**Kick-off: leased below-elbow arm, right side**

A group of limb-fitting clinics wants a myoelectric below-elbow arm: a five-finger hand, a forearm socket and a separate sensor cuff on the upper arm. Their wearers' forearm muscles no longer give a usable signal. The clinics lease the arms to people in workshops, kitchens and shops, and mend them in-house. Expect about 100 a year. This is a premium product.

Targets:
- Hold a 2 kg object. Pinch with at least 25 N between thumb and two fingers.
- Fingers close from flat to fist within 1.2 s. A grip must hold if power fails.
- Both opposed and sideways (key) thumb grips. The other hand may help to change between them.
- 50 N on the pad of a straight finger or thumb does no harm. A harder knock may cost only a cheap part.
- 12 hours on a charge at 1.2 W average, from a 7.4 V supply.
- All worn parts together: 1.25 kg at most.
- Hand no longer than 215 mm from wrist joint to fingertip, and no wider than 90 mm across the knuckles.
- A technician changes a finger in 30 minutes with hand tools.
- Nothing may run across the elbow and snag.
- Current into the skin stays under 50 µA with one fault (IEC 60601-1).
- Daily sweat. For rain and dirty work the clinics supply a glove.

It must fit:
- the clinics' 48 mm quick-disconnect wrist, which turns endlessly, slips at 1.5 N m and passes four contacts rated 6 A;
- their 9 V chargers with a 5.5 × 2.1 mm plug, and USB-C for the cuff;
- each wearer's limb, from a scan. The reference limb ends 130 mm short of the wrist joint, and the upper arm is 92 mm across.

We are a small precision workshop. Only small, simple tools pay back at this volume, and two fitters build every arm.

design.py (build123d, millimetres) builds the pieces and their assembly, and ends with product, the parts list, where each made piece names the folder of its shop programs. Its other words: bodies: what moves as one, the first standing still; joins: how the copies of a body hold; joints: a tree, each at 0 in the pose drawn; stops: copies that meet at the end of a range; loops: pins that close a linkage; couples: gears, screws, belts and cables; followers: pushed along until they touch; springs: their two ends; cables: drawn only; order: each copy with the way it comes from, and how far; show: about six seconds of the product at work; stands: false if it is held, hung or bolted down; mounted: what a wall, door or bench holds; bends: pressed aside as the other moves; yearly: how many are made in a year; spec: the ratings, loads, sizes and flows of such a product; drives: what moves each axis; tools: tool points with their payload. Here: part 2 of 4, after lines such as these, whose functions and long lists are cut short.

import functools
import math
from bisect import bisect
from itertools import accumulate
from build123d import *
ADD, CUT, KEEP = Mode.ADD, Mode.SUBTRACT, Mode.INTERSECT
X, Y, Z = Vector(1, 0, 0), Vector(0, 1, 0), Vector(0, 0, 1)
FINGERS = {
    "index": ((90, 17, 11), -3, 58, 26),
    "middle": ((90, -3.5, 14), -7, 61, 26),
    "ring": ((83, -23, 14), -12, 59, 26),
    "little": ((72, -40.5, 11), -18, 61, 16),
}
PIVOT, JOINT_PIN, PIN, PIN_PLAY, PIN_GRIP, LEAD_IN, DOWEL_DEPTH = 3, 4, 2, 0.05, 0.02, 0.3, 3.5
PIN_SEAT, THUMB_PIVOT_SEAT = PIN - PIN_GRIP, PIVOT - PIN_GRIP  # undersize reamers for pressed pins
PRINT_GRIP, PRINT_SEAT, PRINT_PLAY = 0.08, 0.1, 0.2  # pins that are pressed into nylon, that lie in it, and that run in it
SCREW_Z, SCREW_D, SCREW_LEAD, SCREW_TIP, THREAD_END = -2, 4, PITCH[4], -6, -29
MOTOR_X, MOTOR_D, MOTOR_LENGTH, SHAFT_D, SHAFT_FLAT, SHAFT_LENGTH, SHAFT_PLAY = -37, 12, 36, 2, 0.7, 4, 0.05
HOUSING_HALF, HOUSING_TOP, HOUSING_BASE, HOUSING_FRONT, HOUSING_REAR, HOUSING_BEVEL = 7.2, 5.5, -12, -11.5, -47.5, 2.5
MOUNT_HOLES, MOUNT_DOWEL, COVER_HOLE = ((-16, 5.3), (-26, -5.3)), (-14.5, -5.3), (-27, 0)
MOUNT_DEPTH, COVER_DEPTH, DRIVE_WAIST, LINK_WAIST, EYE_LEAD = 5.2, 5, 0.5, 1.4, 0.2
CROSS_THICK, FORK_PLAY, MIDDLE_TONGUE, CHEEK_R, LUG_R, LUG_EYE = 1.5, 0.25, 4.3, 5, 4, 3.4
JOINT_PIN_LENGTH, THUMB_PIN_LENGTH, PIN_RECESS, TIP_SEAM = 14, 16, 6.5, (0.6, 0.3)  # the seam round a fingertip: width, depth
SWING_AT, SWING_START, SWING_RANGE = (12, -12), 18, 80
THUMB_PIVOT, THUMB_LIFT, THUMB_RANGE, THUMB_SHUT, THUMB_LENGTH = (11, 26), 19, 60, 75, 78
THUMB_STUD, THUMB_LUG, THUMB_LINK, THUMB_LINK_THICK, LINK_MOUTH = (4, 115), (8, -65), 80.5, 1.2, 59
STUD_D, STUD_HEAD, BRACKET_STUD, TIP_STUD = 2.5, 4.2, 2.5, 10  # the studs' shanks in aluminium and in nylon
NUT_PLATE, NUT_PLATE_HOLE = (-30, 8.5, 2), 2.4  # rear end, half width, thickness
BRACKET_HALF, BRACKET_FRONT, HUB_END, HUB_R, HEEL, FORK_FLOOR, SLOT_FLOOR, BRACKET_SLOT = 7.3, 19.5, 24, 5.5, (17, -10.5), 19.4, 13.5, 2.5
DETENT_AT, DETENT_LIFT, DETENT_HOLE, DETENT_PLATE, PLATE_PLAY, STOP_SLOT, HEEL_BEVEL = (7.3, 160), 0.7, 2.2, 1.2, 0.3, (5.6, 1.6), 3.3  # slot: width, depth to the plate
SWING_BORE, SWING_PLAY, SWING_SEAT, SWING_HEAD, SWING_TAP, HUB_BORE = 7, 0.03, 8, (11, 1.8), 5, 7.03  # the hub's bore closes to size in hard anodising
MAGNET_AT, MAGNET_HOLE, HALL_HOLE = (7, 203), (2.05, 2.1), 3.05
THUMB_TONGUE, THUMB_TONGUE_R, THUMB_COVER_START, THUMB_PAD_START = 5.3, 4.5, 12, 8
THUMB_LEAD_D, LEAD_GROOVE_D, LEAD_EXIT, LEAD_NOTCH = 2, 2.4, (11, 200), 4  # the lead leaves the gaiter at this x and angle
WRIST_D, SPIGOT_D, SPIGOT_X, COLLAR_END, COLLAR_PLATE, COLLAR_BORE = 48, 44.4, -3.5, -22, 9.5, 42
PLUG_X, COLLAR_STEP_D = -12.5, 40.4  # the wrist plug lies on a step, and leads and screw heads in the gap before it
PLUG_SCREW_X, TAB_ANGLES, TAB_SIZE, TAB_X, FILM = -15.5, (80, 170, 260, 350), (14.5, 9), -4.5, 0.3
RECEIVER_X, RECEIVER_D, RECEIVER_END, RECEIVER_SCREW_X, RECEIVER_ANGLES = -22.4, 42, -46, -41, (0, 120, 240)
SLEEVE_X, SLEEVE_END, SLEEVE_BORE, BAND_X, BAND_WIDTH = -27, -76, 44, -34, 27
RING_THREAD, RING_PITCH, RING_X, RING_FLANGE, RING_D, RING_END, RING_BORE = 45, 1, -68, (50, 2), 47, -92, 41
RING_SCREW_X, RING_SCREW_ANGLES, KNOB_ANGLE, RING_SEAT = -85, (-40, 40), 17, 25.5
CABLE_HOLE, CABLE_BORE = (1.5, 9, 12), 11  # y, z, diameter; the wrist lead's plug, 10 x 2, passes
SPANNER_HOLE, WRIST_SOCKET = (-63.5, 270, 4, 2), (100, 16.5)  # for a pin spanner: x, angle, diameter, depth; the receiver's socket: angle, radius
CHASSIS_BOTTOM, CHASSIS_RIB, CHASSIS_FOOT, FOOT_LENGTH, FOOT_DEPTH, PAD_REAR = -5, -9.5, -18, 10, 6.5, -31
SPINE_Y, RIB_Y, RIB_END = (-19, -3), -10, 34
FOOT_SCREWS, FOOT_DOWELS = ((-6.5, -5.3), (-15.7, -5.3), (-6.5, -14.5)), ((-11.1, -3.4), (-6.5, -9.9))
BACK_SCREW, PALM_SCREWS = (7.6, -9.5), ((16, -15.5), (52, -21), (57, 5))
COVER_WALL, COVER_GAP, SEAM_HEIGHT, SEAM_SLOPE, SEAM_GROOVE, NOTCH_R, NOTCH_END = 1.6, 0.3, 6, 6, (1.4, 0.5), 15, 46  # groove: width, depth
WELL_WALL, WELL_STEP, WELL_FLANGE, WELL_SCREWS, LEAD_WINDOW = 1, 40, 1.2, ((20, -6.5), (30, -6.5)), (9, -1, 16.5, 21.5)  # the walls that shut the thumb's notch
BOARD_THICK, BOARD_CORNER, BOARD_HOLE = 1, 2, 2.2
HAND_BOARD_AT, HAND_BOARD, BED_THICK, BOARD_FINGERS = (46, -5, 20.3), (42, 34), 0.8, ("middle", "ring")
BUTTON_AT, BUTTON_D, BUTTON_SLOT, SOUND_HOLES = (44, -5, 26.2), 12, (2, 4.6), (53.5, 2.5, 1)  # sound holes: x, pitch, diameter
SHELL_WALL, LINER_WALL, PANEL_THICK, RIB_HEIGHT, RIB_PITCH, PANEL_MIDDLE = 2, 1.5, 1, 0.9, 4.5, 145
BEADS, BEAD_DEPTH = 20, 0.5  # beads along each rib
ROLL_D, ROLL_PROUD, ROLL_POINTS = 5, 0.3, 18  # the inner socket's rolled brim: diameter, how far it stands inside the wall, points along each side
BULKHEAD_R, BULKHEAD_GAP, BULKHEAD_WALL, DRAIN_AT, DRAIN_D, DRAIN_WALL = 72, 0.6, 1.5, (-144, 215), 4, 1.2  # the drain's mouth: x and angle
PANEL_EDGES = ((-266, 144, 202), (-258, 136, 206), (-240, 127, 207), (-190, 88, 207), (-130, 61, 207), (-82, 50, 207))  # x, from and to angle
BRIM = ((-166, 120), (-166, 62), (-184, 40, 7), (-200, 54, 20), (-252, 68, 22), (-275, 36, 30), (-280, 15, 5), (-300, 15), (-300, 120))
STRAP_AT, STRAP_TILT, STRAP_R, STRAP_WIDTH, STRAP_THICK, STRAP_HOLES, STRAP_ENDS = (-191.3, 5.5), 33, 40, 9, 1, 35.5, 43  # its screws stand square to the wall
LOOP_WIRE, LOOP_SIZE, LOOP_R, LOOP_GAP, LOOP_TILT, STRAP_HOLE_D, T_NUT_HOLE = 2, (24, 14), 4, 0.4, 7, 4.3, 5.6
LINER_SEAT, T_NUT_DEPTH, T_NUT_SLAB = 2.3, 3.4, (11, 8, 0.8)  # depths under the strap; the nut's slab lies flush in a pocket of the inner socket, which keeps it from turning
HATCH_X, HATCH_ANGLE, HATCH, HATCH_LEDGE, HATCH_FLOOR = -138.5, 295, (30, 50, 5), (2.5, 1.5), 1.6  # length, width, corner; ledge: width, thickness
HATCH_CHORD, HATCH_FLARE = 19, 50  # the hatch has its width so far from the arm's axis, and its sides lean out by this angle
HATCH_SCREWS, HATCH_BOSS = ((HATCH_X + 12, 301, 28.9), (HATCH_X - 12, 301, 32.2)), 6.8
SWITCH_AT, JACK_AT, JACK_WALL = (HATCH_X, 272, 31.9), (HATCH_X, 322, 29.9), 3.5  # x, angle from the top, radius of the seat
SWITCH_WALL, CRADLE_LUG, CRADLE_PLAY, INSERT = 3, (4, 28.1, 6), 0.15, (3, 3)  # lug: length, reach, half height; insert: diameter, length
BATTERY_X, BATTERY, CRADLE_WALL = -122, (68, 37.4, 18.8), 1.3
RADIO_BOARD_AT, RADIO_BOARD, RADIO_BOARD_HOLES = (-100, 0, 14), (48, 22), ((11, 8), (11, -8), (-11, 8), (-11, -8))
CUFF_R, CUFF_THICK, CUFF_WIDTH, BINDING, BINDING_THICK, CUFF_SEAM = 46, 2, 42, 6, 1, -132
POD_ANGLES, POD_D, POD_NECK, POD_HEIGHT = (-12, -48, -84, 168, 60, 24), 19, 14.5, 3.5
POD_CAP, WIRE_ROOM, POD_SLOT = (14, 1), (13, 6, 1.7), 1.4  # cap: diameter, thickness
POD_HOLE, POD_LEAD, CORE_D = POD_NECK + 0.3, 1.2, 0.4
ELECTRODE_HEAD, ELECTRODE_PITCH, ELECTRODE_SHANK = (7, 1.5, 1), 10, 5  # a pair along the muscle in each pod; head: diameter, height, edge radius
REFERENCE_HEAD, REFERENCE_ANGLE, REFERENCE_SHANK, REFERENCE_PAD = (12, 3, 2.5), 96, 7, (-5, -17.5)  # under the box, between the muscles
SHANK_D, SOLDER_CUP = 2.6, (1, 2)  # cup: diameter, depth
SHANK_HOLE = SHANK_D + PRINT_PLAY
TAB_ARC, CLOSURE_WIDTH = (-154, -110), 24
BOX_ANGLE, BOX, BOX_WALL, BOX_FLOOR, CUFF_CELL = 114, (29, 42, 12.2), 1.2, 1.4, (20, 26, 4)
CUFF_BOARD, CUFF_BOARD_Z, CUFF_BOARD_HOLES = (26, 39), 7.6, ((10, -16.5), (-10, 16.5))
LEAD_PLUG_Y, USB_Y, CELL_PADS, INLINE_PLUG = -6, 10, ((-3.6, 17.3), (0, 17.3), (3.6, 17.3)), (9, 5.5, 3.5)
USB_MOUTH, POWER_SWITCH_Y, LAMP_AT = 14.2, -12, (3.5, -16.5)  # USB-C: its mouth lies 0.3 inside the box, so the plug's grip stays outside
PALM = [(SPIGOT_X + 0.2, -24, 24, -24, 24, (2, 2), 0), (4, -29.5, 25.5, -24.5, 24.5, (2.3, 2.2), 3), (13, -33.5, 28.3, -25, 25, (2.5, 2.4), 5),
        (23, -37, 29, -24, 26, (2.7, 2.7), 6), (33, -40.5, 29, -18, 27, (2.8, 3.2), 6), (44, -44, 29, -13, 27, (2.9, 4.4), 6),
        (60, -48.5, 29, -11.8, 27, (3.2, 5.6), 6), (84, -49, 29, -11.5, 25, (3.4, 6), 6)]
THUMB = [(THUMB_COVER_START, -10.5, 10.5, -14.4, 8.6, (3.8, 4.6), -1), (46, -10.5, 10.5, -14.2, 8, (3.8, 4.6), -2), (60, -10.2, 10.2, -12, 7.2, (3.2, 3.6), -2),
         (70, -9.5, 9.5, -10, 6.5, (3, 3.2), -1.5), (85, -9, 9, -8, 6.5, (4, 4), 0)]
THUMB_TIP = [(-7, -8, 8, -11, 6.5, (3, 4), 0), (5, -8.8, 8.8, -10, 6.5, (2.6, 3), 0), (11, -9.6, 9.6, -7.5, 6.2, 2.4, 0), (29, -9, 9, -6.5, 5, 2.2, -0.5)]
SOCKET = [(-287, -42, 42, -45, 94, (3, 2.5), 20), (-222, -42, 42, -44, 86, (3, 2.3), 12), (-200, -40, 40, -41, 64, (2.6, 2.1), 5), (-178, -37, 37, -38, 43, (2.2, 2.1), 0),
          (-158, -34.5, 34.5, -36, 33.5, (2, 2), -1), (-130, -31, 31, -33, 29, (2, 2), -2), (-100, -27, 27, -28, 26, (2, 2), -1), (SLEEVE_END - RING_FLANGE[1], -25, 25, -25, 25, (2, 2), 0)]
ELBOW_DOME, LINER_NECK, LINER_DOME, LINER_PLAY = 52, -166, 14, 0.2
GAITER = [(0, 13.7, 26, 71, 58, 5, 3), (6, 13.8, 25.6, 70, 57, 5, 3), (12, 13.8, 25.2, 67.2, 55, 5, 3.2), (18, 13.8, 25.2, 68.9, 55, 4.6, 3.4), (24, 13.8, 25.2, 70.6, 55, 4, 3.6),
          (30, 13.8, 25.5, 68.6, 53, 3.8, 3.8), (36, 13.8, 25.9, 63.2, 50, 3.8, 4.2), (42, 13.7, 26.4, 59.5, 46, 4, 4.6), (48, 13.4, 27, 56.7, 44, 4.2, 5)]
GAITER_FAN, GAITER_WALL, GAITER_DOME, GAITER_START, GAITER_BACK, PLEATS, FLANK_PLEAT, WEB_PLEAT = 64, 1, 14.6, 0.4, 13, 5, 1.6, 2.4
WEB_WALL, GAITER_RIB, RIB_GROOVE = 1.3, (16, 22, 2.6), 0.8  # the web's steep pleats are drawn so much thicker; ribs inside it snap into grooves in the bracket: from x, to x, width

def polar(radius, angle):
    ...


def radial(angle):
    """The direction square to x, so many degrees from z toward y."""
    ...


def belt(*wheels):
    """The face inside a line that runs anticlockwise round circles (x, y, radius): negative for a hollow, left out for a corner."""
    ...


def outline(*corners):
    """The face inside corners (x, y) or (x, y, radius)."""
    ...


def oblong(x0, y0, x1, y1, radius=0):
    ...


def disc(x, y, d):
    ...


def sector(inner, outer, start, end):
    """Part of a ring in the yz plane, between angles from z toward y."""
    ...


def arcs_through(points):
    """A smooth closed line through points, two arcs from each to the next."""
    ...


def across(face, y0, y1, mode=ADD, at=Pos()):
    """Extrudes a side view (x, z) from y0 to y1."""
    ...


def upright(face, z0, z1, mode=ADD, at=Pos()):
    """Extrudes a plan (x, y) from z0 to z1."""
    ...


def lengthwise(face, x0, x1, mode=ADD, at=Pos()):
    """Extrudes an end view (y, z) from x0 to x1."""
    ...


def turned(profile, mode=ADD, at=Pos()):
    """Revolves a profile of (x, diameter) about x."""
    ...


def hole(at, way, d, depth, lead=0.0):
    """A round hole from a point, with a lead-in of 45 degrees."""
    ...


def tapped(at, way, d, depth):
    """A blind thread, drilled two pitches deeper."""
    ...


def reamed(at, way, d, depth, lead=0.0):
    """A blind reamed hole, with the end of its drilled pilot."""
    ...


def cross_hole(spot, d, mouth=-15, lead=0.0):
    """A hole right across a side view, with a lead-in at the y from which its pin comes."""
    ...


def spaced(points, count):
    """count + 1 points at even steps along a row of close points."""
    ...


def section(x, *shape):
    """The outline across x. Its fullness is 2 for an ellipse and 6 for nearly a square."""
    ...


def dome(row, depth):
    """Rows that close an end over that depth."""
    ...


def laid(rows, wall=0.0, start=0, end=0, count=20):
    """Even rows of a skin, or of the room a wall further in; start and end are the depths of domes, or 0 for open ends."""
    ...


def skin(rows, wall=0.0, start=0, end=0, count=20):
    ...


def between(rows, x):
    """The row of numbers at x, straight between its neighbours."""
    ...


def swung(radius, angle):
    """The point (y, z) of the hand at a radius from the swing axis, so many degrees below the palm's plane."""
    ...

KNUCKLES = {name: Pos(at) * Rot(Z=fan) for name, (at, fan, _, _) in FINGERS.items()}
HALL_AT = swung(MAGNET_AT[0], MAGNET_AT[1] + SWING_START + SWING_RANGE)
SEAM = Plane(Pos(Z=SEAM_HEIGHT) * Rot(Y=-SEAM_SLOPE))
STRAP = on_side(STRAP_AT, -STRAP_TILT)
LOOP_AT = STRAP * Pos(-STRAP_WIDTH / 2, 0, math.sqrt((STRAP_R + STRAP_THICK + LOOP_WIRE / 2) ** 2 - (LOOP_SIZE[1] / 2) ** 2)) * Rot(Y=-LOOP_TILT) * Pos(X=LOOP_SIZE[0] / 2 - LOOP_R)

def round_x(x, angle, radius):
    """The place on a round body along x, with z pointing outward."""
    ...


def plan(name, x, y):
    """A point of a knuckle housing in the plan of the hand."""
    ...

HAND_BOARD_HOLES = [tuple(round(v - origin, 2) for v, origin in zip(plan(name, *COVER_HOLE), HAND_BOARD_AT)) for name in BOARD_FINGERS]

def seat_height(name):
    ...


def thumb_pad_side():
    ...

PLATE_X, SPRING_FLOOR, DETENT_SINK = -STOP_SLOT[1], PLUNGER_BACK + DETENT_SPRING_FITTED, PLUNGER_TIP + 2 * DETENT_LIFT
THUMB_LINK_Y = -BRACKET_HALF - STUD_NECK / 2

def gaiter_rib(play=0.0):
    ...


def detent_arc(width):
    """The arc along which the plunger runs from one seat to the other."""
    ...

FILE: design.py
def nut_plate_plan():
    return oblong(NUT_PLATE[0], -NUT_PLATE[1], HOUSING_FRONT, NUT_PLATE[1], 2)


def make_nut_plate():
    """Closes the thumb's channel and carries its nut, as the chassis does under the fingers."""
    with BuildPart() as plate:
        upright(nut_plate_plan(), HOUSING_BASE - NUT_PLATE[2], HOUSING_BASE)
        for spot in MOUNT_HOLES:
            hole((*spot, HOUSING_BASE), -Z, NUT_PLATE_HOLE, NUT_PLATE[2])
    return plate.part


THUMB_SCREW_AT = (-COVER_HOLE[0], 0, HOUSING_TOP + 1)
THUMB_LEAD = [Vector(MOTOR_LENGTH - MOTOR_X - 1.5, 5.1, 2.9), Vector(50, 6.5, 5.2), Vector(THUMB_COVER_START - 1, 6.5, 5.2)]  # the groove of the motor's lead, open to the drive's room all along


def make_thumb_cover():
    end, room = THUMB_LENGTH, HOUSING_HALF + 0.2
    with BuildPart() as cover:
        add(skin(THUMB, count=12))
        across(belt((10, -16), (end - 14, -16), (end - 6, -6), (end, 0, CHEEK_R - 0.5), (end - 9, 9), (10, 11)), -12, 12, KEEP)
        across(oblong(end - THUMB_TONGUE_R - 0.4, -16, end + 9, 10), -THUMB_TONGUE - FORK_PLAY, THUMB_TONGUE + FORK_PLAY, CUT)
        # rooms of the drive, its lead and the link
        top, base = HOUSING_TOP, HOUSING_BASE - 0.2
        lengthwise(outline((-room, base), (room, base), (room, top - HOUSING_BEVEL), (room - HOUSING_BEVEL, top), (HOUSING_BEVEL - room, top), (-room, top - HOUSING_BEVEL)), 10, 0.3 - HOUSING_REAR, CUT)
        across(oblong(10, -20, 0.4 - NUT_PLATE[0], HOUSING_BASE + 0.3), -12, 12, CUT)
        hole((10, 0, SCREW_Z), X, MOTOR_D + 0.6, MOTOR_LENGTH - MOTOR_X + 0.4 - 10)
        stations = [THUMB_LEAD[0] + X * LEAD_GROOVE_D / 2, *THUMB_LEAD[1:]]
        loft([Plane.YZ.offset(spot.X) * belt((spot.Y - 3, spot.Z - 3, LEAD_GROOVE_D / 2), (spot.Y, spot.Z, LEAD_GROOVE_D / 2)) for spot in stations], ruled=True, mode=CUT)
        link_way = outline((10, -0.8), (end + CHEEK_R, -11.8), (end + CHEEK_R, -5), (10, 5.2))
        across(link_way, THUMB_LINK_Y - 0.9, THUMB_LINK_Y + 0.9, CUT)
        across(link_way & oblong(LINK_MOUTH, -16, end, 10), -12, THUMB_LINK_Y, CUT)
        hole(THUMB_SCREW_AT, -Z, 2.3, 2)
        hole(THUMB_SCREW_AT, Z, 4.4, 5)
        cross_hole((end, 0), PIVOT - PRINT_GRIP, THUMB_PIN_LENGTH / 2, LEAD_IN)
        for side in (1, -1):
            hole((end, side * THUMB_PIN_LENGTH / 2, 0), Y * side, PIN_RECESS, 2)
    return cover.part


@functools.cache
def thumb_tip_skin():
    return skin(THUMB_TIP, end=12, count=18)


def make_thumb_tip():
    lug = polar(*THUMB_LUG)
    with BuildPart() as tip:
        add(thumb_tip_skin())
        across(belt((0, 0, THUMB_TONGUE_R), (lug.X, lug.Y, 2.7), (12, -12), (35, -12), (35, 8), (5, 8)), -12, 12, KEEP)
        relief = belt((-9, -14), (7, -14), (6.8, -4), (0, 0, CHEEK_R), (-1, 9), (-9, 9))
        for side in (1, -1):
            across(relief, side * THUMB_TONGUE, side * 12, CUT)
        across(disc(lug.X, lug.Y, 5), -BRACKET_HALF, 0)
        across(disc(lug.X, lug.Y, STUD_D + PRINT_SEAT), -BRACKET_HALF, BRACKET_HALF, CUT)
        across(thumb_pad_side(), -12, 12, CUT)
        cross_hole((0, 0), PIVOT + PRINT_PLAY, THUMB_TONGUE, LEAD_IN)
    return tip.part


def make_thumb_pad():
    with BuildPart() as pad:
        add(thumb_tip_skin())
        across(thumb_pad_side(), -12, 12, KEEP)
    return pad.part


def fanned(angle):
    """The place of one of the gaiter's sections: x square to it, z from the fan's point toward the crown."""
    return Pos(X=GAITER_FAN) * Rot(Y=angle - 90)


@functools.cache
def gaiter_skin(wall):
    """A loft from a dome under the hub, through pleats that run round both flanks and the web, to the thumb."""
    rows, steps = [], 6 * PLEATS
    for k in range(steps + 1):
        angle, half, web, crown, mid, *fullness = between(GAITER, GAITER[-1][0] * k / steps)
        crest = (1 - math.cos(math.pi * k / 3)) / 2
        half -= wall + FLANK_PLEAT * (1 - crest) * (k > 3)
        rows.append((angle, (0, -half, half, web + WEB_WALL * wall - WEB_PLEAT * crest, crown - wall, fullness, mid)))
    below = dome((wall - GAITER_DOME, *rows[0][1][1:]), GAITER_DOME - wall)[:-1]
    beyond = [(rows[-1][0] + rows[1][0], rows[-1][1])] if wall else []
    return Solid.make_loft([fanned(angle) * section(*row) for angle, row in [*((0, row) for row in below), *rows, *beyond]])


def gaiter_ribs():
    return [gaiter_skin(GAITER_WALL / 2) & Solid.extrude(Plane.XZ.offset(side * (BRACKET_HALF - RIB_GROOVE + 0.1)) * gaiter_rib(0.05), Y * -side * 9) for side in (1, -1)]


def gaiter_mouth():
    """The slanted plane in which the gaiter ends on the thumb."""
    return Plane(fanned(GAITER[-1][0]) * Rot(Y=90))


def gaiter_room():
    """Its inside, the opening that lies against the collar, and the notch of the thumb's lead."""
    opening = Solid.extrude(Plane.YZ.offset(GAITER_START) * oblong(-20, -20, 20, GAITER_BACK), X * -10)
    notch = Rot(X=-LEAD_EXIT[1]) * Solid.extrude(Pos(Z=8) * belt((-2, 0, LEAD_NOTCH / 2), (LEAD_EXIT[0], 0, LEAD_NOTCH / 2)), Z * 9)
    return gaiter_skin(GAITER_WALL) + opening + notch


def make_gaiter():
    # Soft silicone, 20 Shore A. It turns with the bracket under the covers' edge
    with BuildPart() as gaiter:
        add(gaiter_skin(0))
        add(gaiter_room(), mode=CUT)
        add(gaiter_ribs())
    return gaiter.part


# ---------------------------------------------------------------- chassis and covers

ULNAR_FIRST = list(FINGERS)[::-1]
KNUCKLE_LINE = [plan(name, HOUSING_FRONT - 0.2, side * HOUSING_HALF) for name in ULNAR_FIRST for side in (-1, 1)]
CHASSIS_TOP, CHASSIS_PAD = seat_height("index"), seat_height("middle")


def chassis_plan():
    front = [(*spot, 3.2) for spot in KNUCKLE_LINE[1:-1]]
    return outline((0, SPINE_Y[1]), (0, SPINE_Y[0]), (14, SPINE_Y[0], 12), (*plan("little", PAD_REAR, -HOUSING_HALF), 3), (*KNUCKLE_LINE[0], 1), *front, (*KNUCKLE_LINE[-1], 1),
                   (*plan("index", PAD_REAR, HOUSING_HALF), 3), (NOTCH_END + 3, SPINE_Y[1], 8))


def pad_plan():
    return outline(*((*plan(name, x, y), 2) for name, x, y in (("ring", PAD_REAR, -HOUSING_HALF - 0.5), ("ring", 5, -HOUSING_HALF - 0.5), ("middle", 5, HOUSING_HALF + 0.5), ("middle", PAD_REAR, HOUSING_HALF + 0.5))))


def rib_plan():
    return outline((0, SPINE_Y[1]), (0, SPINE_Y[0]), (FOOT_LENGTH, SPINE_Y[0], 2), (FOOT_LENGTH, RIB_Y, 4.2), (RIB_END, RIB_Y, 3), (RIB_END, SPINE_Y[1]))


def foot_plan():
    return outline((0, SPINE_Y[1]), (0, RIB_Y), (FOOT_LENGTH, RIB_Y), (FOOT_LENGTH, SPINE_Y[1]))


def make_chassis():
    with BuildPart() as chassis:
        upright(pad_plan(), CHASSIS_TOP, CHASSIS_PAD)
        upright(chassis_plan(), CHASSIS_TOP, CHASSIS_PAD, KEEP)
        upright(chassis_plan(), CHASSIS_BOTTOM, CHASSIS_TOP)
        upright(rib_plan(), CHASSIS_RIB, CHASSIS_BOTTOM)
        upright(foot_plan(), CHASSIS_FOOT, CHASSIS_RIB)
        for name in FINGERS:
            for spot in MOUNT_HOLES:
                hole((*plan(name, *spot), CHASSIS_BOTTOM), Z, 2.2, 10)
                if seat_height(name) > CHASSIS_TOP:
                    hole((*plan(name, *spot), CHASSIS_BOTTOM), Z, 4.2, CHASSIS_PAD - CHASSIS_TOP)
            hole((*plan(name, *MOUNT_DOWEL), seat_height(name)), -Z, PIN_SEAT, 10, LEAD_IN)
        for spot in PALM_SCREWS:
            hole((*spot, CHASSIS_BOTTOM), Z, 2, 10)
        for spot in (BACK_SCREW, *WELL_SCREWS):
            tapped((*spot, CHASSIS_TOP), -Z, 2, MOUNT_DEPTH)
        for spot in FOOT_DOWELS:
            reamed((0, *spot), X, PIN_SEAT, DOWEL_DEPTH, LEAD_IN)
        for spot in FOOT_SCREWS:
            tapped((0, *spot), X, 3, FOOT_DEPTH)
    return chassis.part


def knuckle_bound(back):
    """All that lies behind the knuckles, with the front edges of palm and back bevelled."""
    corners = [(-20, -60), (KNUCKLE_LINE[0][0] - 5, -60), *KNUCKLE_LINE, (KNUCKLE_LINE[-1][0], 40), (-20, 40)]
    levels = ((-30, 22), (CHASSIS_BOTTOM - 2, 0), (20, 0), (32, 13))
    return Solid.make_loft([(Pos(polar(-back - bevel, -10)) * Pos(Z=z) * outline(*corners)).outer_wire() for z, bevel in levels], ruled=True)


def thumb_notch(grow=0.0):
    """The room in which the gaiter swings."""
    return belt(*((*spot, NOTCH_R + grow) for spot in (SWING_AT, swung(40, SWING_START + SWING_RANGE), swung(40, SWING_START))))


WELL_EDGE, WELL_END, WELL_CEILING = SPINE_Y[1] + 0.2, NOTCH_END + WELL_WALL, CHASSIS_TOP - 0.2 - WELL_WALL


def make_well_roof():
    """Arches over the gaiter from the chassis to the back cover, and runs on flat under the index finger's knuckle."""
    with BuildPart() as roof:
        lengthwise(thumb_notch(WELL_WALL) & oblong(WELL_EDGE, WELL_CEILING, 40, 10), 0.3, WELL_STEP + WELL_WALL)
        upright(oblong(0.3, -5.5, WELL_STEP + WELL_WALL, 3), CHASSIS_TOP, CHASSIS_TOP + WELL_FLANGE)
        upright(oblong(WELL_SCREWS[0][0] - 3, -9.5, WELL_SCREWS[1][0] + 3, -3, 2), CHASSIS_TOP, CHASSIS_TOP + WELL_FLANGE)
        lengthwise(thumb_notch(), 0, WELL_STEP, CUT)
        upright(outline((WELL_STEP, WELL_EDGE), (WELL_END - 4, WELL_EDGE), (WELL_END, WELL_EDGE + 1), (WELL_END, 40), (WELL_STEP, 40)), WELL_CEILING, WELL_CEILING + WELL_WALL)
        add(skin(PALM, COVER_WALL + COVER_GAP), mode=KEEP)
        upright(oblong(*LEAD_WINDOW, 1.5), -5, 10, CUT)
        for spot in WELL_SCREWS:
            hole((*spot, CHASSIS_TOP), Z, 2.4, WELL_FLANGE)
    return roof.part


def well_walls():
    """The palm's walls beside and before the gaiter, which rise to the chassis and the roof."""
    steps = ((WELL_END, CHASSIS_BOTTOM), (RIB_END + 0.2, CHASSIS_BOTTOM), (RIB_END + 0.2, CHASSIS_RIB), (FOOT_LENGTH + 0.2, CHASSIS_RIB), (FOOT_LENGTH + 0.2, CHASSIS_FOOT), (0.3, CHASSIS_FOOT))
    with BuildPart() as walls:
        across(outline((0.3, -30), (WELL_END, -30), *((x, z - 0.2) for x, z in steps)), -10, SWING_AT[0])
        upright(oblong(NOTCH_END, WELL_EDGE, WELL_END, 40), -30, WELL_CEILING - 0.2)
        lengthwise(thumb_notch(WELL_WALL), 0, WELL_END, KEEP)
        lengthwise(thumb_notch(), 0, NOTCH_END, CUT)
    return walls.part & palm_core()


@functools.cache
def palm_core():
    """The hand's body to the middle of its wall, which bosses and webs reach."""
    return skin(PALM, COVER_WALL / 2) & knuckle_bound(0)


@functools.cache
def palm_shell():
    with BuildPart() as shell:
        add(skin(PALM))
        add(knuckle_bound(0), mode=KEEP)
        add(skin(PALM, COVER_WALL) & knuckle_bound(COVER_WALL + 0.3), mode=CUT)
        lengthwise(disc(0, 0, SPIGOT_D + 0.4), SPIGOT_X, 0.3, CUT)
        lengthwise(thumb_notch(), SPIGOT_X, NOTCH_END, CUT)
        # the knuckle housings and the chassis's edge stand in the front wall
        inner = [plan("index", PAD_REAR - 1, HOUSING_HALF + COVER_GAP), plan("little", -20, -HOUSING_HALF - COVER_GAP), plan("little", 10, -HOUSING_HALF - COVER_GAP), plan("index", 10, HOUSING_HALF + COVER_GAP)]
        upright(outline(*inner[:3], plan("ring", 10, 0), inner[3]), CHASSIS_BOTTOM - COVER_GAP, 14.6, CUT)
        for name in FINGERS:
            half, top = HOUSING_HALF + COVER_GAP, HOUSING_TOP + COVER_GAP
            lengthwise(outline((-half, HOUSING_BASE), (half, HOUSING_BASE), (half, top - HOUSING_BEVEL), (half - HOUSING_BEVEL, top), (HOUSING_BEVEL - half, top), (-half, top - HOUSING_BEVEL)), -20, 0, CUT, KNUCKLES[name])
    return shell.part


def posts(spots, d):
    """Upright bosses (x, y, from z, toward z) that end inside the cover's wall."""
    return [palm_core() & Solid.extrude(Pos(Z=z0) * disc(x, y, d), Z * (z1 - z0)) for x, y, z0, z1 in spots]


BACK_SEATS = [(*BACK_SCREW, CHASSIS_TOP), *((*plan(name, *COVER_HOLE), FINGERS[name][0][2] + HOUSING_TOP) for name in ("index", "little"))]
SCREW_FLOOR = 1.5


def back_side(grow):
    """What belongs to the back cover: all above the seam, and the wall down to the thumb's notch."""
    above = Solid.extrude(SEAM.offset(-grow) * oblong(-20, -70, 110, 50), SEAM.z_dir * 40)
    return above + Solid.extrude(Pos(Z=-4) * oblong(-10, SWING_AT[0], NOTCH_END - 0.1 + grow, 40), Z * 20)


def make_back_cover():
    with BuildPart() as cover:
        add(palm_shell())
        add(back_side(-0.1), mode=KEEP)
        add(posts([(*seat, 40) for seat in BACK_SEATS], 6.4))
        # webs close the gaps between the knuckles
        for ulnar, name in zip(ULNAR_FIRST, ULNAR_FIRST[1:]):
            front, half = HOUSING_FRONT - 0.5, HOUSING_HALF + COVER_GAP + 0.1
            upright(outline(plan(ulnar, front, half), plan(name, front, -half), plan(name, front - 2.5, -half), plan(ulnar, front - 2.5, half)), CHASSIS_PAD + COVER_GAP, 16)
        for x, y, z in BACK_SEATS:
            hole((x, y, z), Z, 2.3, 5)
            hole((x, y, z + SCREW_FLOOR), Z, 4.4, 40)
        upright(disc(*BUTTON_AT[:2], BUTTON_D + 2.5), BUTTON_AT[2] - 1.2, BUTTON_AT[2])
        hole(BUTTON_AT, Z, BUTTON_D + 0.4, 5)
        # a slot under the button passes its plug, and three holes let the beeper be heard
        upright(oblong(3 - BUTTON_SLOT[0] / 2, -BUTTON_SLOT[1] / 2, 3 + BUTTON_SLOT[0] / 2, BUTTON_SLOT[1] / 2, 0.5), -3, 0, CUT, Pos(BUTTON_AT))
        x, pitch, d = SOUND_HOLES
        for k in (-1, 0, 1):
            hole((x, BUTTON_AT[1] + k * pitch, HAND_BOARD_AT[2]), Z, d, 10)
    return cover.part


def make_palm_cover():
    with BuildPart() as cover:
        add(palm_shell())
        add(back_side(0.1), mode=CUT)
        width, depth = SEAM_GROOVE
        add(Solid.extrude(SEAM * oblong(4, -70, 110, 50), SEAM.z_dir * -width) - skin(PALM, depth), mode=CUT)
        lengthwise(oblong(-SPIGOT_D / 2 - 0.15, 0, SPIGOT_D / 2 + 0.15, 10), SPIGOT_X, 0.3, CUT)
        add(well_walls())
        add(posts([(*spot, CHASSIS_BOTTOM, -40) for spot in PALM_SCREWS], 6.4))
        for spot in PALM_SCREWS:
            hole((*spot, CHASSIS_BOTTOM), -Z, 2.3, 5)
            hole((*spot, CHASSIS_BOTTOM - SCREW_FLOOR), -Z, 4.4, 40)
        for name in ("index", "little"):
            for spot in MOUNT_HOLES:
                hole((*plan(name, *spot), CHASSIS_BOTTOM + 3), -Z, 4.4, 5.3)
    return cover.part


def bare_board(size, holes):
    with BuildPart() as board:
        upright(oblong(-size[0] / 2, -size[1] / 2, size[0] / 2, size[1] / 2, BOARD_CORNER), 0, BOARD_THICK)
        for spot in holes:
            hole((*spot, 0), Z, BOARD_HOLE, BOARD_THICK)
    return board.part


def make_hand_board():
    return bare_board(HAND_BOARD, HAND_BOARD_HOLES)


def make_board_bed():
    """Keeps the hand board off the knuckle housings; its rib lies on two motors and takes the push at the plugs."""
    half_x, half_y = (side / 2 for side in HAND_BOARD)
    with BuildPart() as bed:
        upright(oblong(-half_x, -half_y, half_x, half_y, BOARD_CORNER), -BED_THICK, 0)
        upright(oblong(3 - half_x, -10, 6 - half_x, 12), SCREW_Z + MOTOR_D / 2 - HOUSING_TOP - BED_THICK, -BED_THICK)
        for spot in HAND_BOARD_HOLES:
            hole((*spot, 0), -Z, 2.4, BED_THICK)
    return bed.part


def make_button():
    with BuildPart() as button:
        upright(disc(0, 0, BUTTON_D), 0, 0.6)
        upright(disc(0, 0, BUTTON_D - 4), 0.6, 1.1)
        fillet(button.edges().sort_by(Axis.Z)[-1], 0.4)
    return button.part


# ---------------------------------------------------------------- wrist

COLLAR_OUTSIDE = [(0, SPIGOT_D - 0.8), (-0.4, SPIGOT_D), (SPIGOT_X, SPIGOT_D), (SPIGOT_X, WRIST_D - 1.6), (SPIGOT_X - 0.8, WRIST_D), (COLLAR_END + 0.5, WRIST_D), (COLLAR_END, WRIST_D - 1)]
COLLAR_INSIDE = [(COLLAR_END, COLLAR_BORE + 1), (COLLAR_END + 0.5, COLLAR_BORE), (PLUG_X, COLLAR_BORE), (PLUG_X, COLLAR_STEP_D), (-COLLAR_PLATE, COLLAR_STEP_D)]
SLEEVE_OUTSIDE = [(SLEEVE_X, WRIST_D - 1), (SLEEVE_X - 0.5, WRIST_D), (SLEEVE_END + 0.5, WRIST_D), (SLEEVE_END, WRIST_D - 1)]
CRADLE_FLANGE, SLEEVE_THREAD_END = (43.4, 2), RING_X + 0.5
SLEEVE_STEP = RING_X + CRADLE_FLANGE[1] + CRADLE_PLAY  # holds the battery cradle's flange against the ring
SLEEVE_INSIDE = [(SLEEVE_END, RING_THREAD + 0.6), (SLEEVE_END + 0.3, RING_THREAD), (SLEEVE_THREAD_END, RING_THREAD), (SLEEVE_THREAD_END, SLEEVE_BORE), (SLEEVE_STEP, SLEEVE_BORE), (SLEEVE_STEP, RECEIVER_D),
                 (SLEEVE_X - 0.5, RECEIVER_D), (SLEEVE_X, RECEIVER_D + 1)]
SHELL_X = SLEEVE_END - RING_FLANGE[1]
RING_GROOVES, RING_GROOVE_D, RING_RELIEF = (SHELL_X - 3.5, RING_END + 2), RING_D - 1.2, 2
RING_OUTSIDE = [(RING_X, RING_THREAD - 1.4), (RING_X - 0.7, RING_THREAD), (SLEEVE_END + RING_RELIEF, RING_THREAD), (SLEEVE_END + RING_RELIEF, RING_THREAD - 1.6), (SLEEVE_END, RING_THREAD - 1.6),
                (SLEEVE_END, RING_FLANGE[0] - 1), (SLEEVE_END - 0.5, RING_FLANGE[0]), (SHELL_X, RING_FLANGE[0]), (SHELL_X, RING_D), (RING_END + 0.5, RING_D), (RING_END, RING_D - 1)]
SINK, FOOT_COUNTERBORE, KNOB_THREAD_END = 0.15, 4.7, -1
SINK_D = 6.72 + 2 * SINK

KNOB = [(-5, 0), (-5, 2.3), (-4.65, 3), (0, 3), (0, 5), (4.5, 5), (4.5, 8), (5, 9), (7, 9), (8, 7), (8, 0)]


def countersunk(x, angle):
    """A radial hole in the wrist's wall for an ISO 10642 M3 screw."""
    turned([(0, 0), (0, SINK_D), ((SINK_D - 3.4) / 2, 3.4), (4, 3.4), (4, 0)], CUT, round_x(x, angle, WRIST_D / 2) * Rot(Y=90))


def make_collar():
    with BuildPart() as collar:
        turned([(0, 0), *COLLAR_OUTSIDE, *COLLAR_INSIDE, (-COLLAR_PLATE, 0)])
        hole((0, *SWING_AT), -X, SWING_BORE, SWING_SEAT, LEAD_IN)
        hole((0, *SWING_AT), -X, 3.2, COLLAR_PLATE)
        for spot in FOOT_DOWELS:
            reamed((0, *spot), -X, PIN + PIN_PLAY, DOWEL_DEPTH, LEAD_IN)
        hole((0, *HALL_AT), -X, HALL_HOLE, COLLAR_PLATE)
        hole((0, *CABLE_HOLE[:2]), -X, CABLE_HOLE[2], COLLAR_PLATE, LEAD_IN)
        lengthwise(detent_arc(STOP_SLOT[0]), PLATE_X - DETENT_PLATE, 0, CUT)
        for spot in FOOT_SCREWS:
            hole((0, *spot), -X, 3.4, COLLAR_PLATE)
            hole((-COLLAR_PLATE, *spot), X, 6, FOOT_COUNTERBORE)
        for angle in TAB_ANGLES:
            countersunk(PLUG_SCREW_X, angle)
    return collar.part


def make_cable_bush():
    with BuildPart() as bush:
        d = CABLE_HOLE[2]
        turned([(0.8, CABLE_BORE + 0.8), (0.8, d + 1.5), (0, d + 1.5), (0, d), (-COLLAR_PLATE, d), (-COLLAR_PLATE, CABLE_BORE), (0.4, CABLE_BORE)])
    return bush.part


def make_hall_switch():
    with BuildPart() as switch:
        turned([(-0.1, 0), (-0.1, 3), (-6, 3), (-6, 0)])
    return switch.part


def make_wrist_plug():
    """The hand's half of the quick-disconnect wrist: flange, ball cage and contact socket."""
    with BuildPart() as plug:
        turned([(PLUG_X, COLLAR_BORE - 0.6), (PLUG_X - 0.3, COLLAR_BORE - 0.04), (COLLAR_END, COLLAR_BORE - 0.04), (COLLAR_END, 32), (-29, 32), (-30, 34.5), (-32, 34.5), (-33, 32),
                (-37, 32), (-38, 30), (-38, 7.1), (-20, 7.1), (-20, 0), (-16, 0), (-16, 26), (PLUG_X, 28)])
        for angle in TAB_ANGLES:
            hole(round_x(PLUG_SCREW_X, angle, COLLAR_BORE / 2).position, -radial(angle), 3, 6)
    return plug.part


def make_wrist_receiver():
    """The forearm's half: ball race, friction ratchet and the coaxial post with four contact rings, which end in a keyed socket at its back."""
    with BuildPart() as receiver:
        turned([(RECEIVER_X, 32.1), (RECEIVER_X, WRIST_D - 1), (RECEIVER_X - 0.5, WRIST_D), (SLEEVE_X + 0.5, WRIST_D), (SLEEVE_X, WRIST_D - 1), (SLEEVE_X, RECEIVER_D - 0.04), (RECEIVER_END + 0.5, RECEIVER_D - 0.04),
                (RECEIVER_END, RECEIVER_D - 1), (RECEIVER_END, 24), (-42, 22), (-42, 0), (-21, 0), (-21, 6), (-21.5, 7), (-38.1, 7), (-38.1, 32.1), (-33.05, 32.1), (-32.05, 34.6), (-29.95, 34.6), (-28.95, 32.1)])
        for x in (-24.5, -28, -31.5):
            turned([(x, 6.4), (x + 0.8, 6.4), (x + 0.8, 7.05), (x, 7.05)], CUT)
        upright(oblong(RECEIVER_END - 7.2, -8, RECEIVER_END + 0.5, 0, 0.5), -1.5, 1.5, ADD, round_x(0, *WRIST_SOCKET))
        for angle in RECEIVER_ANGLES:
            hole(round_x(RECEIVER_SCREW_X, angle, RECEIVER_D / 2).position, -radial(angle), 3, 6.5)
    return receiver.part


def make_sleeve():
    with BuildPart() as sleeve:
        turned(SLEEVE_OUTSIDE + SLEEVE_INSIDE)
        for angle in RECEIVER_ANGLES:
            countersunk(RECEIVER_SCREW_X, angle)
        hole(round_x(*SPANNER_HOLE[:2], WRIST_D / 2).position, -radial(SPANNER_HOLE[1]), *SPANNER_HOLE[2:])
    return sleeve.part


def make_lamination_ring():
    with BuildPart() as ring:
        turned([(RING_X, RING_BORE), *RING_OUTSIDE, (RING_END, RING_BORE)])
        for x in RING_GROOVES:
            turned([(x, RING_GROOVE_D), (x + RING_RELIEF, RING_GROOVE_D), (x + RING_RELIEF, RING_D + 1), (x, RING_D + 1)], CUT)
        for angle in (KNOB_ANGLE, *RING_SCREW_ANGLES):
            hole((RING_SCREW_X, 0, 0), radial(angle), 3, RING_D)
    return ring.part


def make_lock_knob():
    with BuildPart() as knob:
        turned(KNOB)
    return knob.part


def wrapped(radius, thickness, start, end, x0, x1):
    """A strip bent round x."""
    with BuildPart() as strip:
        lengthwise(sector(radius, radius + thickness, start, end), x0, x1)
    return strip.part


BAND_ARC = (270.5, 629.5)
TAB_HALF_ANGLE = math.degrees(TAB_SIZE[1] / WRIST_D)


def make_white_band():
    return wrapped(WRIST_D / 2, FILM, *BAND_ARC, BAND_X - BAND_WIDTH, BAND_X)


def make_white_tab():
    return wrapped(WRIST_D / 2, FILM, -TAB_HALF_ANGLE, TAB_HALF_ANGLE, TAB_X - TAB_SIZE[0], TAB_X)


# ---------------------------------------------------------------- socket


@functools.cache
def socket_rows(wall=0.0):
    return [(*r[:5], *r[5], r[6]) for r in laid(SOCKET, wall, ELBOW_DOME, count=300)]


def socket_point(x, angle):
    """The point of the shell's skin at x, so many degrees from its top."""
    _, _, half, z0, z1, above, below, mid = between(socket_rows(), x)
    way = radial(angle)
    high, n = (z1 - mid, above) if way.Z > 0 else (mid - z0, below)
    return Vector(x, 0, mid) + way * (abs(way.Y / half) ** n + abs(way.Z / high) ** n) ** (-1 / n)


CRADLE_OUT = CRADLE_PLAY + CRADLE_WALL
STRAP_SCREWS = [STRAP * round_x(0, side * STRAP_HOLES, STRAP_R) for side in (1, -1)]


def loop_plan(grow):
    length, width = LOOP_SIZE
    return oblong(-length / 2 - grow, -width / 2 - grow, length / 2 + grow, width / 2 + grow, LOOP_R + grow)


@functools.cache
def socket_skin(wall):
    return skin(SOCKET, wall, ELBOW_DOME, count=30)


def hatch_way(grow):
    """The room through which the hatch comes off. It flares across the arm, so that hatch and shell end in square edges of the full wall."""
    length, width, corner = HATCH
    flare, rims = math.radians(HATCH_FLARE), []
    for rise in (-HATCH_CHORD / 2, HATCH_CHORD):
        half = width / 2 + rise * math.tan(flare) + grow / math.cos(flare)
        rims.append(Pos(Z=rise) * oblong(-length / 2 - grow, -half, length / 2 + grow, half, corner + grow).outer_wire())
    return round_x(HATCH_X, HATCH_ANGLE, HATCH_CHORD) * Solid.make_loft(rims, ruled=True)


HATCH_SEATS = [round_x(*screw) for screw in HATCH_SCREWS]


@functools.cache
def liner_skin(wall):
    """Follows the shell's inside as far as its neck, and ends in a dome."""
    rows = laid(SOCKET, SHELL_WALL + LINER_PLAY + wall, ELBOW_DOME, count=120)
    x, *sides, above, below, mid = between([(*r[:5], *r[5], r[6]) for r in rows], LINER_NECK)
    return skin([*(r for r in rows if r[0] < x - 2), (x + LINER_DOME - wall, *sides, (above, below), mid)], end=LINER_DOME - wall, count=36)


@functools.cache
def brim_line():
    """The middle of the rolled brim, from behind the elbow over both wings."""
    trim, spots = outline(*BRIM).outer_wire(), []
    for x, z, _ in sorted(tuple(p) for p in trim.positions([k / 2000 for k in range(2000)])):
        _, _, half, _, top, n, _, mid = between(socket_rows(SHELL_WALL), x)
        if x > socket_rows(SHELL_WALL)[0][0] and z < top:
            spots.append((x, half * (1 - abs((z - mid) / (top - mid)) ** n) ** (1 / n), z))
    ends = [(x, 0, z) for x, _, z in (spots[0], spots[-1])]
    points = [Vector(p) for p in spaced([ends[0], *spots, ends[1]], 2 * ROLL_POINTS)[0][1::2]]
    feet = [liner_skin(LINER_WALL).closest_points(p)[0] for p in points]
    side = [foot + (p - foot).normalized() * (ROLL_D / 2 - ROLL_PROUD) for p, foot in zip(points, feet)]
    return arcs_through([*side, *(Vector(p.X, -p.Y, p.Z) for p in side[::-1])])


def brim_roll(d):
    """A round bead all along the brim."""
    first = brim_line()[0]
    return Solid.sweep(Plane(first @ 0, x_dir=(first % 0).cross(X), z_dir=first % 0) * disc(0, 0, d), Wire(brim_line()))


def trimmed(wall, d):
    """What stays of a wall below the brim."""
    return (wall - brim_roll(d)).solids().sort_by(SortBy.VOLUME)[-1]


def liner_end():
    return Vector(LINER_NECK + LINER_DOME, 0, between(socket_rows(), LINER_NECK)[-1])


def bulkhead_cup(grow):
    """A shallow bowl so far beyond the inner socket's end."""
    rim = polar(BULKHEAD_R + grow, 40) - X * BULKHEAD_R
    bowl = Edge.make_tangent_arc((grow, 0), Y, rim)
    back = [rim, rim - X * 5, X * (rim.X - 5), X * grow]
    return Pos(liner_end()) * Solid.revolve(Face(Wire([bowl, *(Edge.make_line(a, b) for a, b in zip(back, back[1:]))])), 360, Axis.X)


def drain(d):
    """Runs from the inner socket's end, where air and sweat gather, down and out through the shell."""
    run = socket_point(*DRAIN_AT) - liner_end()
    return Solid.make_cylinder(d / 2, run.length + d, Plane(liner_end() - run.normalized() * d / 2, z_dir=run))


def make_socket_shell():
    with BuildPart() as shell:
        room = socket_skin(SHELL_WALL) - (hatch_way(3) - socket_skin(SHELL_WALL + HATCH_LEDGE[1]))
        add(trimmed(socket_skin(0) - room, ROLL_D + 2 * LINER_PLAY))
        # seat of the lamination ring, with pads for its screws
        turned([(SHELL_X, RING_D - 2), (SHELL_X, RING_D + 2), (RING_END - 1.5, RING_D + 3.8), (RING_END - 1.5, RING_D - 2)])
        for angle in (KNOB_ANGLE, *RING_SCREW_ANGLES):
            upright(disc(0, 0, 7), -2, 0, ADD, round_x(RING_SCREW_X, angle, RING_SEAT))
            upright(disc(0, 0, 6.4), 0, 3, CUT, round_x(RING_SCREW_X, angle, RING_SEAT))
            hole((RING_SCREW_X, 0, 0), radial(angle), 3.4, 30)
        hole((SHELL_X, 0, 0), -X, RING_D + 0.3, SHELL_X - RING_END + 0.3, 0.4)
        # two lugs carry the battery cradle's rear end and keep it from turning
        length, reach, half = CRADLE_LUG
        for lug in (oblong(-reach, -half, reach, half) - battery_end(CRADLE_OUT + 0.2)).faces():
            lengthwise(lug, BATTERY_X, BATTERY_X + length)
        # opening of the hatch, its ledge and the bosses of its screws
        add(hatch_way(PRINT_PLAY) - socket_skin(SHELL_WALL), mode=CUT)
        add(hatch_way(-HATCH_LEDGE[0]), mode=CUT)
        for place in HATCH_SEATS:
            upright(disc(0, 0, HATCH_BOSS), -HATCH_FLOOR - INSERT[1] - 1.5, -HATCH_FLOOR, ADD, place)
            upright(disc(0, 0, 6), -HATCH_FLOOR, 0, CUT, place)
            upright(disc(0, 0, INSERT[0]), -HATCH_FLOOR - INSERT[1] - 0.4, 0, CUT, place)
        # a bulkhead shuts the battery's bay off from the stump, and a tube leads from its bottom to the outside
        add((bulkhead_cup(BULKHEAD_GAP + BULKHEAD_WALL) + drain(DRAIN_D + 2 * DRAIN_WALL) - bulkhead_cup(BULKHEAD_GAP)) & socket_skin(SHELL_WALL / 2))
        add(drain(DRAIN_D), mode=CUT)
        # bosses of the strap and the bed of its loop
        for place in STRAP_SCREWS:
            upright(disc(0, 0, STRAP_WIDTH), -LINER_SEAT, 0.5, ADD, place)
            upright(t_nut_slab(1.4), -6, -LINER_SEAT, CUT, place)
            upright(disc(0, 0, T_NUT_HOLE), -9, 2, CUT, place)
        lengthwise(sector(STRAP_R, STRAP_R + 6, -STRAP_ENDS - 1, STRAP_ENDS + 1), -STRAP_WIDTH / 2 - 0.3, STRAP_WIDTH / 2 + 0.3, CUT, STRAP)
        upright(loop_plan(LOOP_WIRE / 2 + 0.15) - loop_plan(-LOOP_WIRE / 2 - 0.15), -LOOP_WIRE / 2, 6, CUT, LOOP_AT)
    return shell.part


def make_hatch():
    """Carries the battery switch and the charge socket, whose leads are long enough to be plugged and unplugged outside the shell."""
    with BuildPart() as hatch:
        add((hatch_way(0) & socket_skin(0)) - socket_skin(SHELL_WALL))
        place = round_x(*SWITCH_AT)
        upright(oblong(-9.5, -12.5, 9.5, 12.5, 2), -SWITCH_WALL, 0, ADD, place)
        upright(oblong(-7.8, -10.8, 7.8, 10.8), 0, 5, CUT, place)
        upright(oblong(-6.4, -9.55, 6.4, 9.55), -6, 0, CUT, place)
        place = round_x(*JACK_AT)
        upright(disc(0, 0, 14), -JACK_WALL, 0, ADD, place)
        upright(disc(0, 0, 11), 0, 5, CUT, place)
        upright(disc(0, 0, 8), -7, 0, CUT, place)
        for place in HATCH_SEATS:
            upright(disc(0, 0, 5.6), -HATCH_FLOOR, 0, ADD, place)
            upright(disc(0, 0, HATCH_BOSS + 2 * PRINT_PLAY), -HATCH_FLOOR - 2, -HATCH_FLOOR, CUT, place)
            upright(disc(0, 0, 4.2), 0, 3, CUT, place)
            upright(disc(0, 0, 2.4), -HATCH_FLOOR, 0, CUT, place)
    return hatch.part


def t_nut_slab(grow=0.0):
    length, width, _ = T_NUT_SLAB
    return belt(((width - length) / 2, 0, width / 2 + grow), ((length - width) / 2, 0, width / 2 + grow))


def make_inner_socket():
    """Printed for each wearer from a scan of the stump, as the shell is; thin enough to spring in at the brim."""
    with BuildPart() as liner:
        pads = [place * Solid.extrude(Pos(Z=-LINER_SEAT) * t_nut_slab(1.2), Z * (LINER_SEAT - 6)) for place in STRAP_SCREWS]
        add(trimmed(liner_skin(0) + pads - liner_skin(LINER_WALL), ROLL_D - 0.1))
        # the brim rolls outward over the shell's edge, so that the skin meets neither edge
        add(brim_roll(ROLL_D))
        for place in STRAP_SCREWS:
            upright(t_nut_slab(0.15), -7, -T_NUT_DEPTH, CUT, place)
            upright(disc(0, 0, T_NUT_HOLE), -7, 0, CUT, place)
        hole(liner_end() - X * (LINER_WALL + 0.3), X, DRAIN_D, 2 * LINER_WALL, 0.9)
    return liner.part


def panel_arcs(x, rib):
    """The panel's inner and outer line across x, in a furrow (0) or over the beads of a rib (1)."""
    _, start, end = between(PANEL_EDGES, x)
    steps = range(2 * BEADS + 1)
    angles = [start + (end - start) * k / steps[-1] for k in steps]
    inner = [socket_point(x, a) for a in angles]
    steep = [min(2, (socket_point(x + 0.5, a) - socket_point(x - 0.5, a)).length) for a in angles]
    outer = [p + radial(a) * (PANEL_THICK + rib * (RIB_HEIGHT - BEAD_DEPTH * (k % 2))) * s for k, p, a, s in zip(steps, inner, angles, steep)]
    return [Edge.make_spline(points, parameters=list(range(len(points)))) for points in (inner[::4], outer)]


@functools.cache
def panel_sections():
    """Sections through each rib and each furrow."""
    count = 2 * round((PANEL_EDGES[-1][0] - PANEL_EDGES[0][0]) / RIB_PITCH)
    return [panel_arcs(PANEL_EDGES[0][0] + (PANEL_EDGES[-1][0] - PANEL_EDGES[0][0]) * k / count, k % 2) for k in range(count + 1)]


def make_ribbed_panel():
    """One size, which is stretched onto each wearer's shell."""
    with BuildPart() as panel:
        add(Solid.make_loft([Wire([inner, Edge.make_line(inner @ 1, outer @ 1), outer, Edge.make_line(outer @ 0, inner @ 0)]) for inner, outer in panel_sections()], ruled=True), clean=False)
    return panel.part


def make_strap():
    with BuildPart() as strap:
        lengthwise(sector(STRAP_R, STRAP_R + STRAP_THICK, -STRAP_ENDS, STRAP_ENDS), -STRAP_WIDTH / 2, STRAP_WIDTH / 2)
        for side in (1, -1):
            hole((0, 0, 0), radial(side * STRAP_HOLES), STRAP_HOLE_D, STRAP_R + 2 * STRAP_THICK)
    return strap.part


def make_strap_loop():
    with BuildPart() as loop:
        path = loop_plan(0).outer_wire()
        sweep(Plane(path @ 0, z_dir=path % 0) * disc(0, 0, LOOP_WIRE), path)
        upright(oblong(-LOOP_SIZE[0], -LOOP_GAP / 2, 0, LOOP_GAP / 2), -2, 2, CUT)
    return loop.part


def make_t_nut():
    with BuildPart() as nut:
        upright(t_nut_slab(), -T_NUT_SLAB[2], 0)
        fillet(nut.faces().sort_by(Axis.Z)[0].edges(), 0.5)
        upright(disc(0, 0, 5.4), 0, T_NUT_DEPTH - 0.2)
        hole((0, 0, -1), Z, 4, 7)
    return nut.part


def battery_end(grow):
    _, width, height = BATTERY
    return belt(((height - width) / 2, 0, height / 2 + grow), ((width - height) / 2, 0, height / 2 + grow))


def make_battery():
    """Two 18650 cells side by side with their protection board, in shrink sleeve."""
    with BuildPart() as battery:
        lengthwise(battery_end(0), BATTERY_X, BATTERY_X + BATTERY[0])
        chamfer(battery.faces().filter_by(Axis.X).edges(), 0.8)
    return battery.part


RADIO_SEATS = [(RADIO_BOARD_AT[0] + x, y, RADIO_BOARD_AT[2]) for x, y in RADIO_BOARD_HOLES]


def make_battery_cradle():
    with BuildPart() as cradle:
        lengthwise(battery_end(CRADLE_OUT), BATTERY_X - CRADLE_WALL, RING_X)
        chamfer(cradle.faces().sort_by(Axis.X)[0].edges(), 0.8)
        lengthwise(disc(0, 0, CRADLE_FLANGE[0]), RING_X, RING_X + CRADLE_FLANGE[1])
        lengthwise(disc(0, 0, RING_BORE - 0.4), RING_X - 3, RING_X)
        for x, y, z in RADIO_SEATS:
            upright(disc(x, y, 2 * INSERT[0]), 8, z)
        lengthwise(battery_end(CRADLE_PLAY), BATTERY_X, RING_X + 3, CUT)
        for seat_at in RADIO_SEATS:
            hole(seat_at, -Z, INSERT[0], INSERT[1] + 0.4)
        # ways for the leads, and windows that save weight
        lengthwise(oblong(-8, 12, 8, 18, 2), RING_X - 4, RING_X + 3, CUT)
        lengthwise(oblong(-8, -18, 8, -12, 2), RING_X - 4, RING_X + 3, CUT)
        lengthwise(oblong(-8.5, -5, 8.5, 5, 2), BATTERY_X - 2, BATTERY_X, CUT)
        upright(oblong(BATTERY_X + 8, -7, RING_X - 10, 7, 4), -12, 0, CUT)
    return cradle.part


def make_receiver_board():
    return bare_board(RADIO_BOARD, RADIO_BOARD_HOLES)


# ---------------------------------------------------------------- cuff

CUFF_OUT = CUFF_R + CUFF_THICK
CUFF_ARC = (CUFF_SEAM + 0.5, CUFF_SEAM + 359.5)
POD_BASE = CUFF_R - 2.5
POD_FLOOR = POD_BASE + ELECTRODE_SHANK
CAP_Z = POD_FLOOR + WIRE_ROOM[2]
ELECTRODE_XS = (-ELECTRODE_PITCH / 2, ELECTRODE_PITCH / 2)
REFERENCE_IN_BOX = Pos(Z=-CUFF_OUT) * round_x(0, REFERENCE_ANGLE - BOX_ANGLE, CUFF_R)


def make_cuff_band():
    with BuildPart() as band:
        lengthwise(sector(CUFF_R, CUFF_OUT, *CUFF_ARC), -CUFF_WIDTH / 2, CUFF_WIDTH / 2)
        for angle in POD_ANGLES:
            hole((0, 0, 0), radial(angle), POD_HOLE, 60)
        hole((0, 0, 0), radial(REFERENCE_ANGLE), SHANK_HOLE, 60)
    return band.part


def make_cuff_binding():
    return wrapped(CUFF_OUT, BINDING_THICK, *CUFF_ARC, -BINDING / 2, BINDING / 2)


def make_cuff_closure():
    """The hook-and-loop tab over the band's ends."""
    return wrapped(CUFF_OUT, CUFF_THICK, *TAB_ARC, -CLOSURE_WIDTH / 2, CLOSURE_WIDTH / 2)


def make_pod():
    """Carries two electrodes through the band, with a flange outside it. The lead lies in an open slot; slot and wire room are potted with epoxy."""
    top = CUFF_OUT + POD_HEIGHT
    with BuildPart() as pod:
        upright(disc(0, 0, POD_D), CUFF_R, top)
        fillet(pod.edges().sort_by(Axis.Z)[-1], 1.2)
        lengthwise(disc(0, 0, 2 * CUFF_OUT), -12, 12, CUT)
        upright(disc(0, 0, POD_NECK), POD_BASE, CUFF_OUT + 0.5)
        hole((0, 0, CAP_Z), Z, POD_CAP[0] + PRINT_PLAY, POD_HEIGHT)
        length, width, _ = WIRE_ROOM
        upright(belt(*((side * (length - width) / 2, 0, width / 2) for side in (-1, 1))), POD_FLOOR, CAP_Z, CUT)
        for x in ELECTRODE_XS:
            hole((x, 0, POD_BASE), Z, SHANK_HOLE, ELECTRODE_SHANK)
        upright(oblong(0, -POD_SLOT / 2, POD_D, POD_SLOT / 2), CAP_Z - POD_SLOT, top, CUT)
    return pod.part


def make_pod_cap():
    d, thick = POD_CAP
    with BuildPart() as cap:
        upright(disc(0, 0, d), 0, thick)
        chamfer(cap.edges().sort_by(Axis.Z)[-1], LEAD_IN)
        hole((0, 0, thick), -Z, 4, 0.2)
    return cap.part


def make_pod_ring():
    with BuildPart() as ring:
        upright(disc(0, 0, POD_D), POD_BASE, CUFF_R + 1)
        lengthwise(disc(0, 0, 2 * CUFF_R), -12, 12, KEEP)
        hole((0, 0, POD_BASE), Z, POD_NECK + 0.2, 5)
    return ring.part


def electrode_profile(head, shank):
    """From the shank's end to the face on the skin; the head bears on x = 0."""
    d, height, radius = head
    return [(shank, 0), (shank, SHANK_D - 2 * LEAD_IN), (shank - LEAD_IN, SHANK_D), (0, SHANK_D), (0, d - 0.4), (-0.2, d), (-height, d, radius), (-height, 0)]


def dry_electrode(head, shank):
    """The cup in its shank is tinned with acid flux and washed; the core is threaded through the seat and soldered in before the shank is glued."""
    with BuildPart() as electrode:
        revolve(outline(*((x, d / 2, *radius) for x, d, *radius in electrode_profile(head, shank))), Axis.X)
        hole((shank, 0, 0), -X, *SOLDER_CUP)
    return electrode.part


def make_electrode():
    return dry_electrode(ELECTRODE_HEAD, ELECTRODE_SHANK)


def make_reference_electrode():
    return dry_electrode(REFERENCE_HEAD, REFERENCE_SHANK)


def box_plan(inset):
    return oblong(inset - BOX[0] / 2, inset - BOX[1] / 2, BOX[0] / 2 - inset, BOX[1] / 2 - inset, 3.3 - inset)


def make_cuff_box():
    with BuildPart() as box:
        upright(box_plan(0), -2.5, BOX[2])
        lengthwise(disc(0, -CUFF_OUT, 2 * CUFF_OUT), -20, 20, CUT)
        upright(box_plan(BOX_WALL), BOX_FLOOR, BOX[2], CUT)
        for x, y in CUFF_BOARD_HOLES:
            upright(disc(x, y, 4.6), BOX_FLOOR, CUFF_BOARD_Z)
            hole((x, y, CUFF_BOARD_Z), -Z, 1.7, CUFF_BOARD_Z)
            upright(disc(-x, y, 3), BOX_FLOOR, CUFF_BOARD_Z)  # under the board's free corners
        upright(disc(0, 0, 5), CUFF_THICK + BOX_FLOOR, REFERENCE_SHANK, at=REFERENCE_IN_BOX)
        upright(disc(0, 0, SHANK_HOLE), 0, REFERENCE_SHANK, CUT, REFERENCE_IN_BOX)
        # way of the leads, and windows of the charge socket and the power switch
        for y, half, side in ((LEAD_PLUG_Y, 6.6, 1), (USB_Y, 4.8, 1), (POWER_SWITCH_Y, 4, -1)):
            lengthwise(oblong(y - half, CUFF_BOARD_Z + 0.6, y + half, BOX[2] + 1, 1), side * (BOX[0] / 2 - 2), side * BOX[0], CUT)
    return box.part


def make_cuff_lid():
    with BuildPart() as lid:
        upright(box_plan(0), BOX[2], BOX[2] + 1.4)
        fillet(lid.faces().sort_by(Axis.Z)[-1].edges(), 0.9)
        for x, y in CUFF_BOARD_HOLES:
            upright(disc(x, y, 4.6), CUFF_BOARD_Z + BOARD_THICK, BOX[2])
            hole((x, y, CUFF_BOARD_Z), Z, 2.4, 10)
        hole((*LAMP_AT, BOX[2]), Z, 1.5, 2)
    return lid.part


def make_cuff_board():
    return bare_board(CUFF_BOARD, CUFF_BOARD_HOLES)
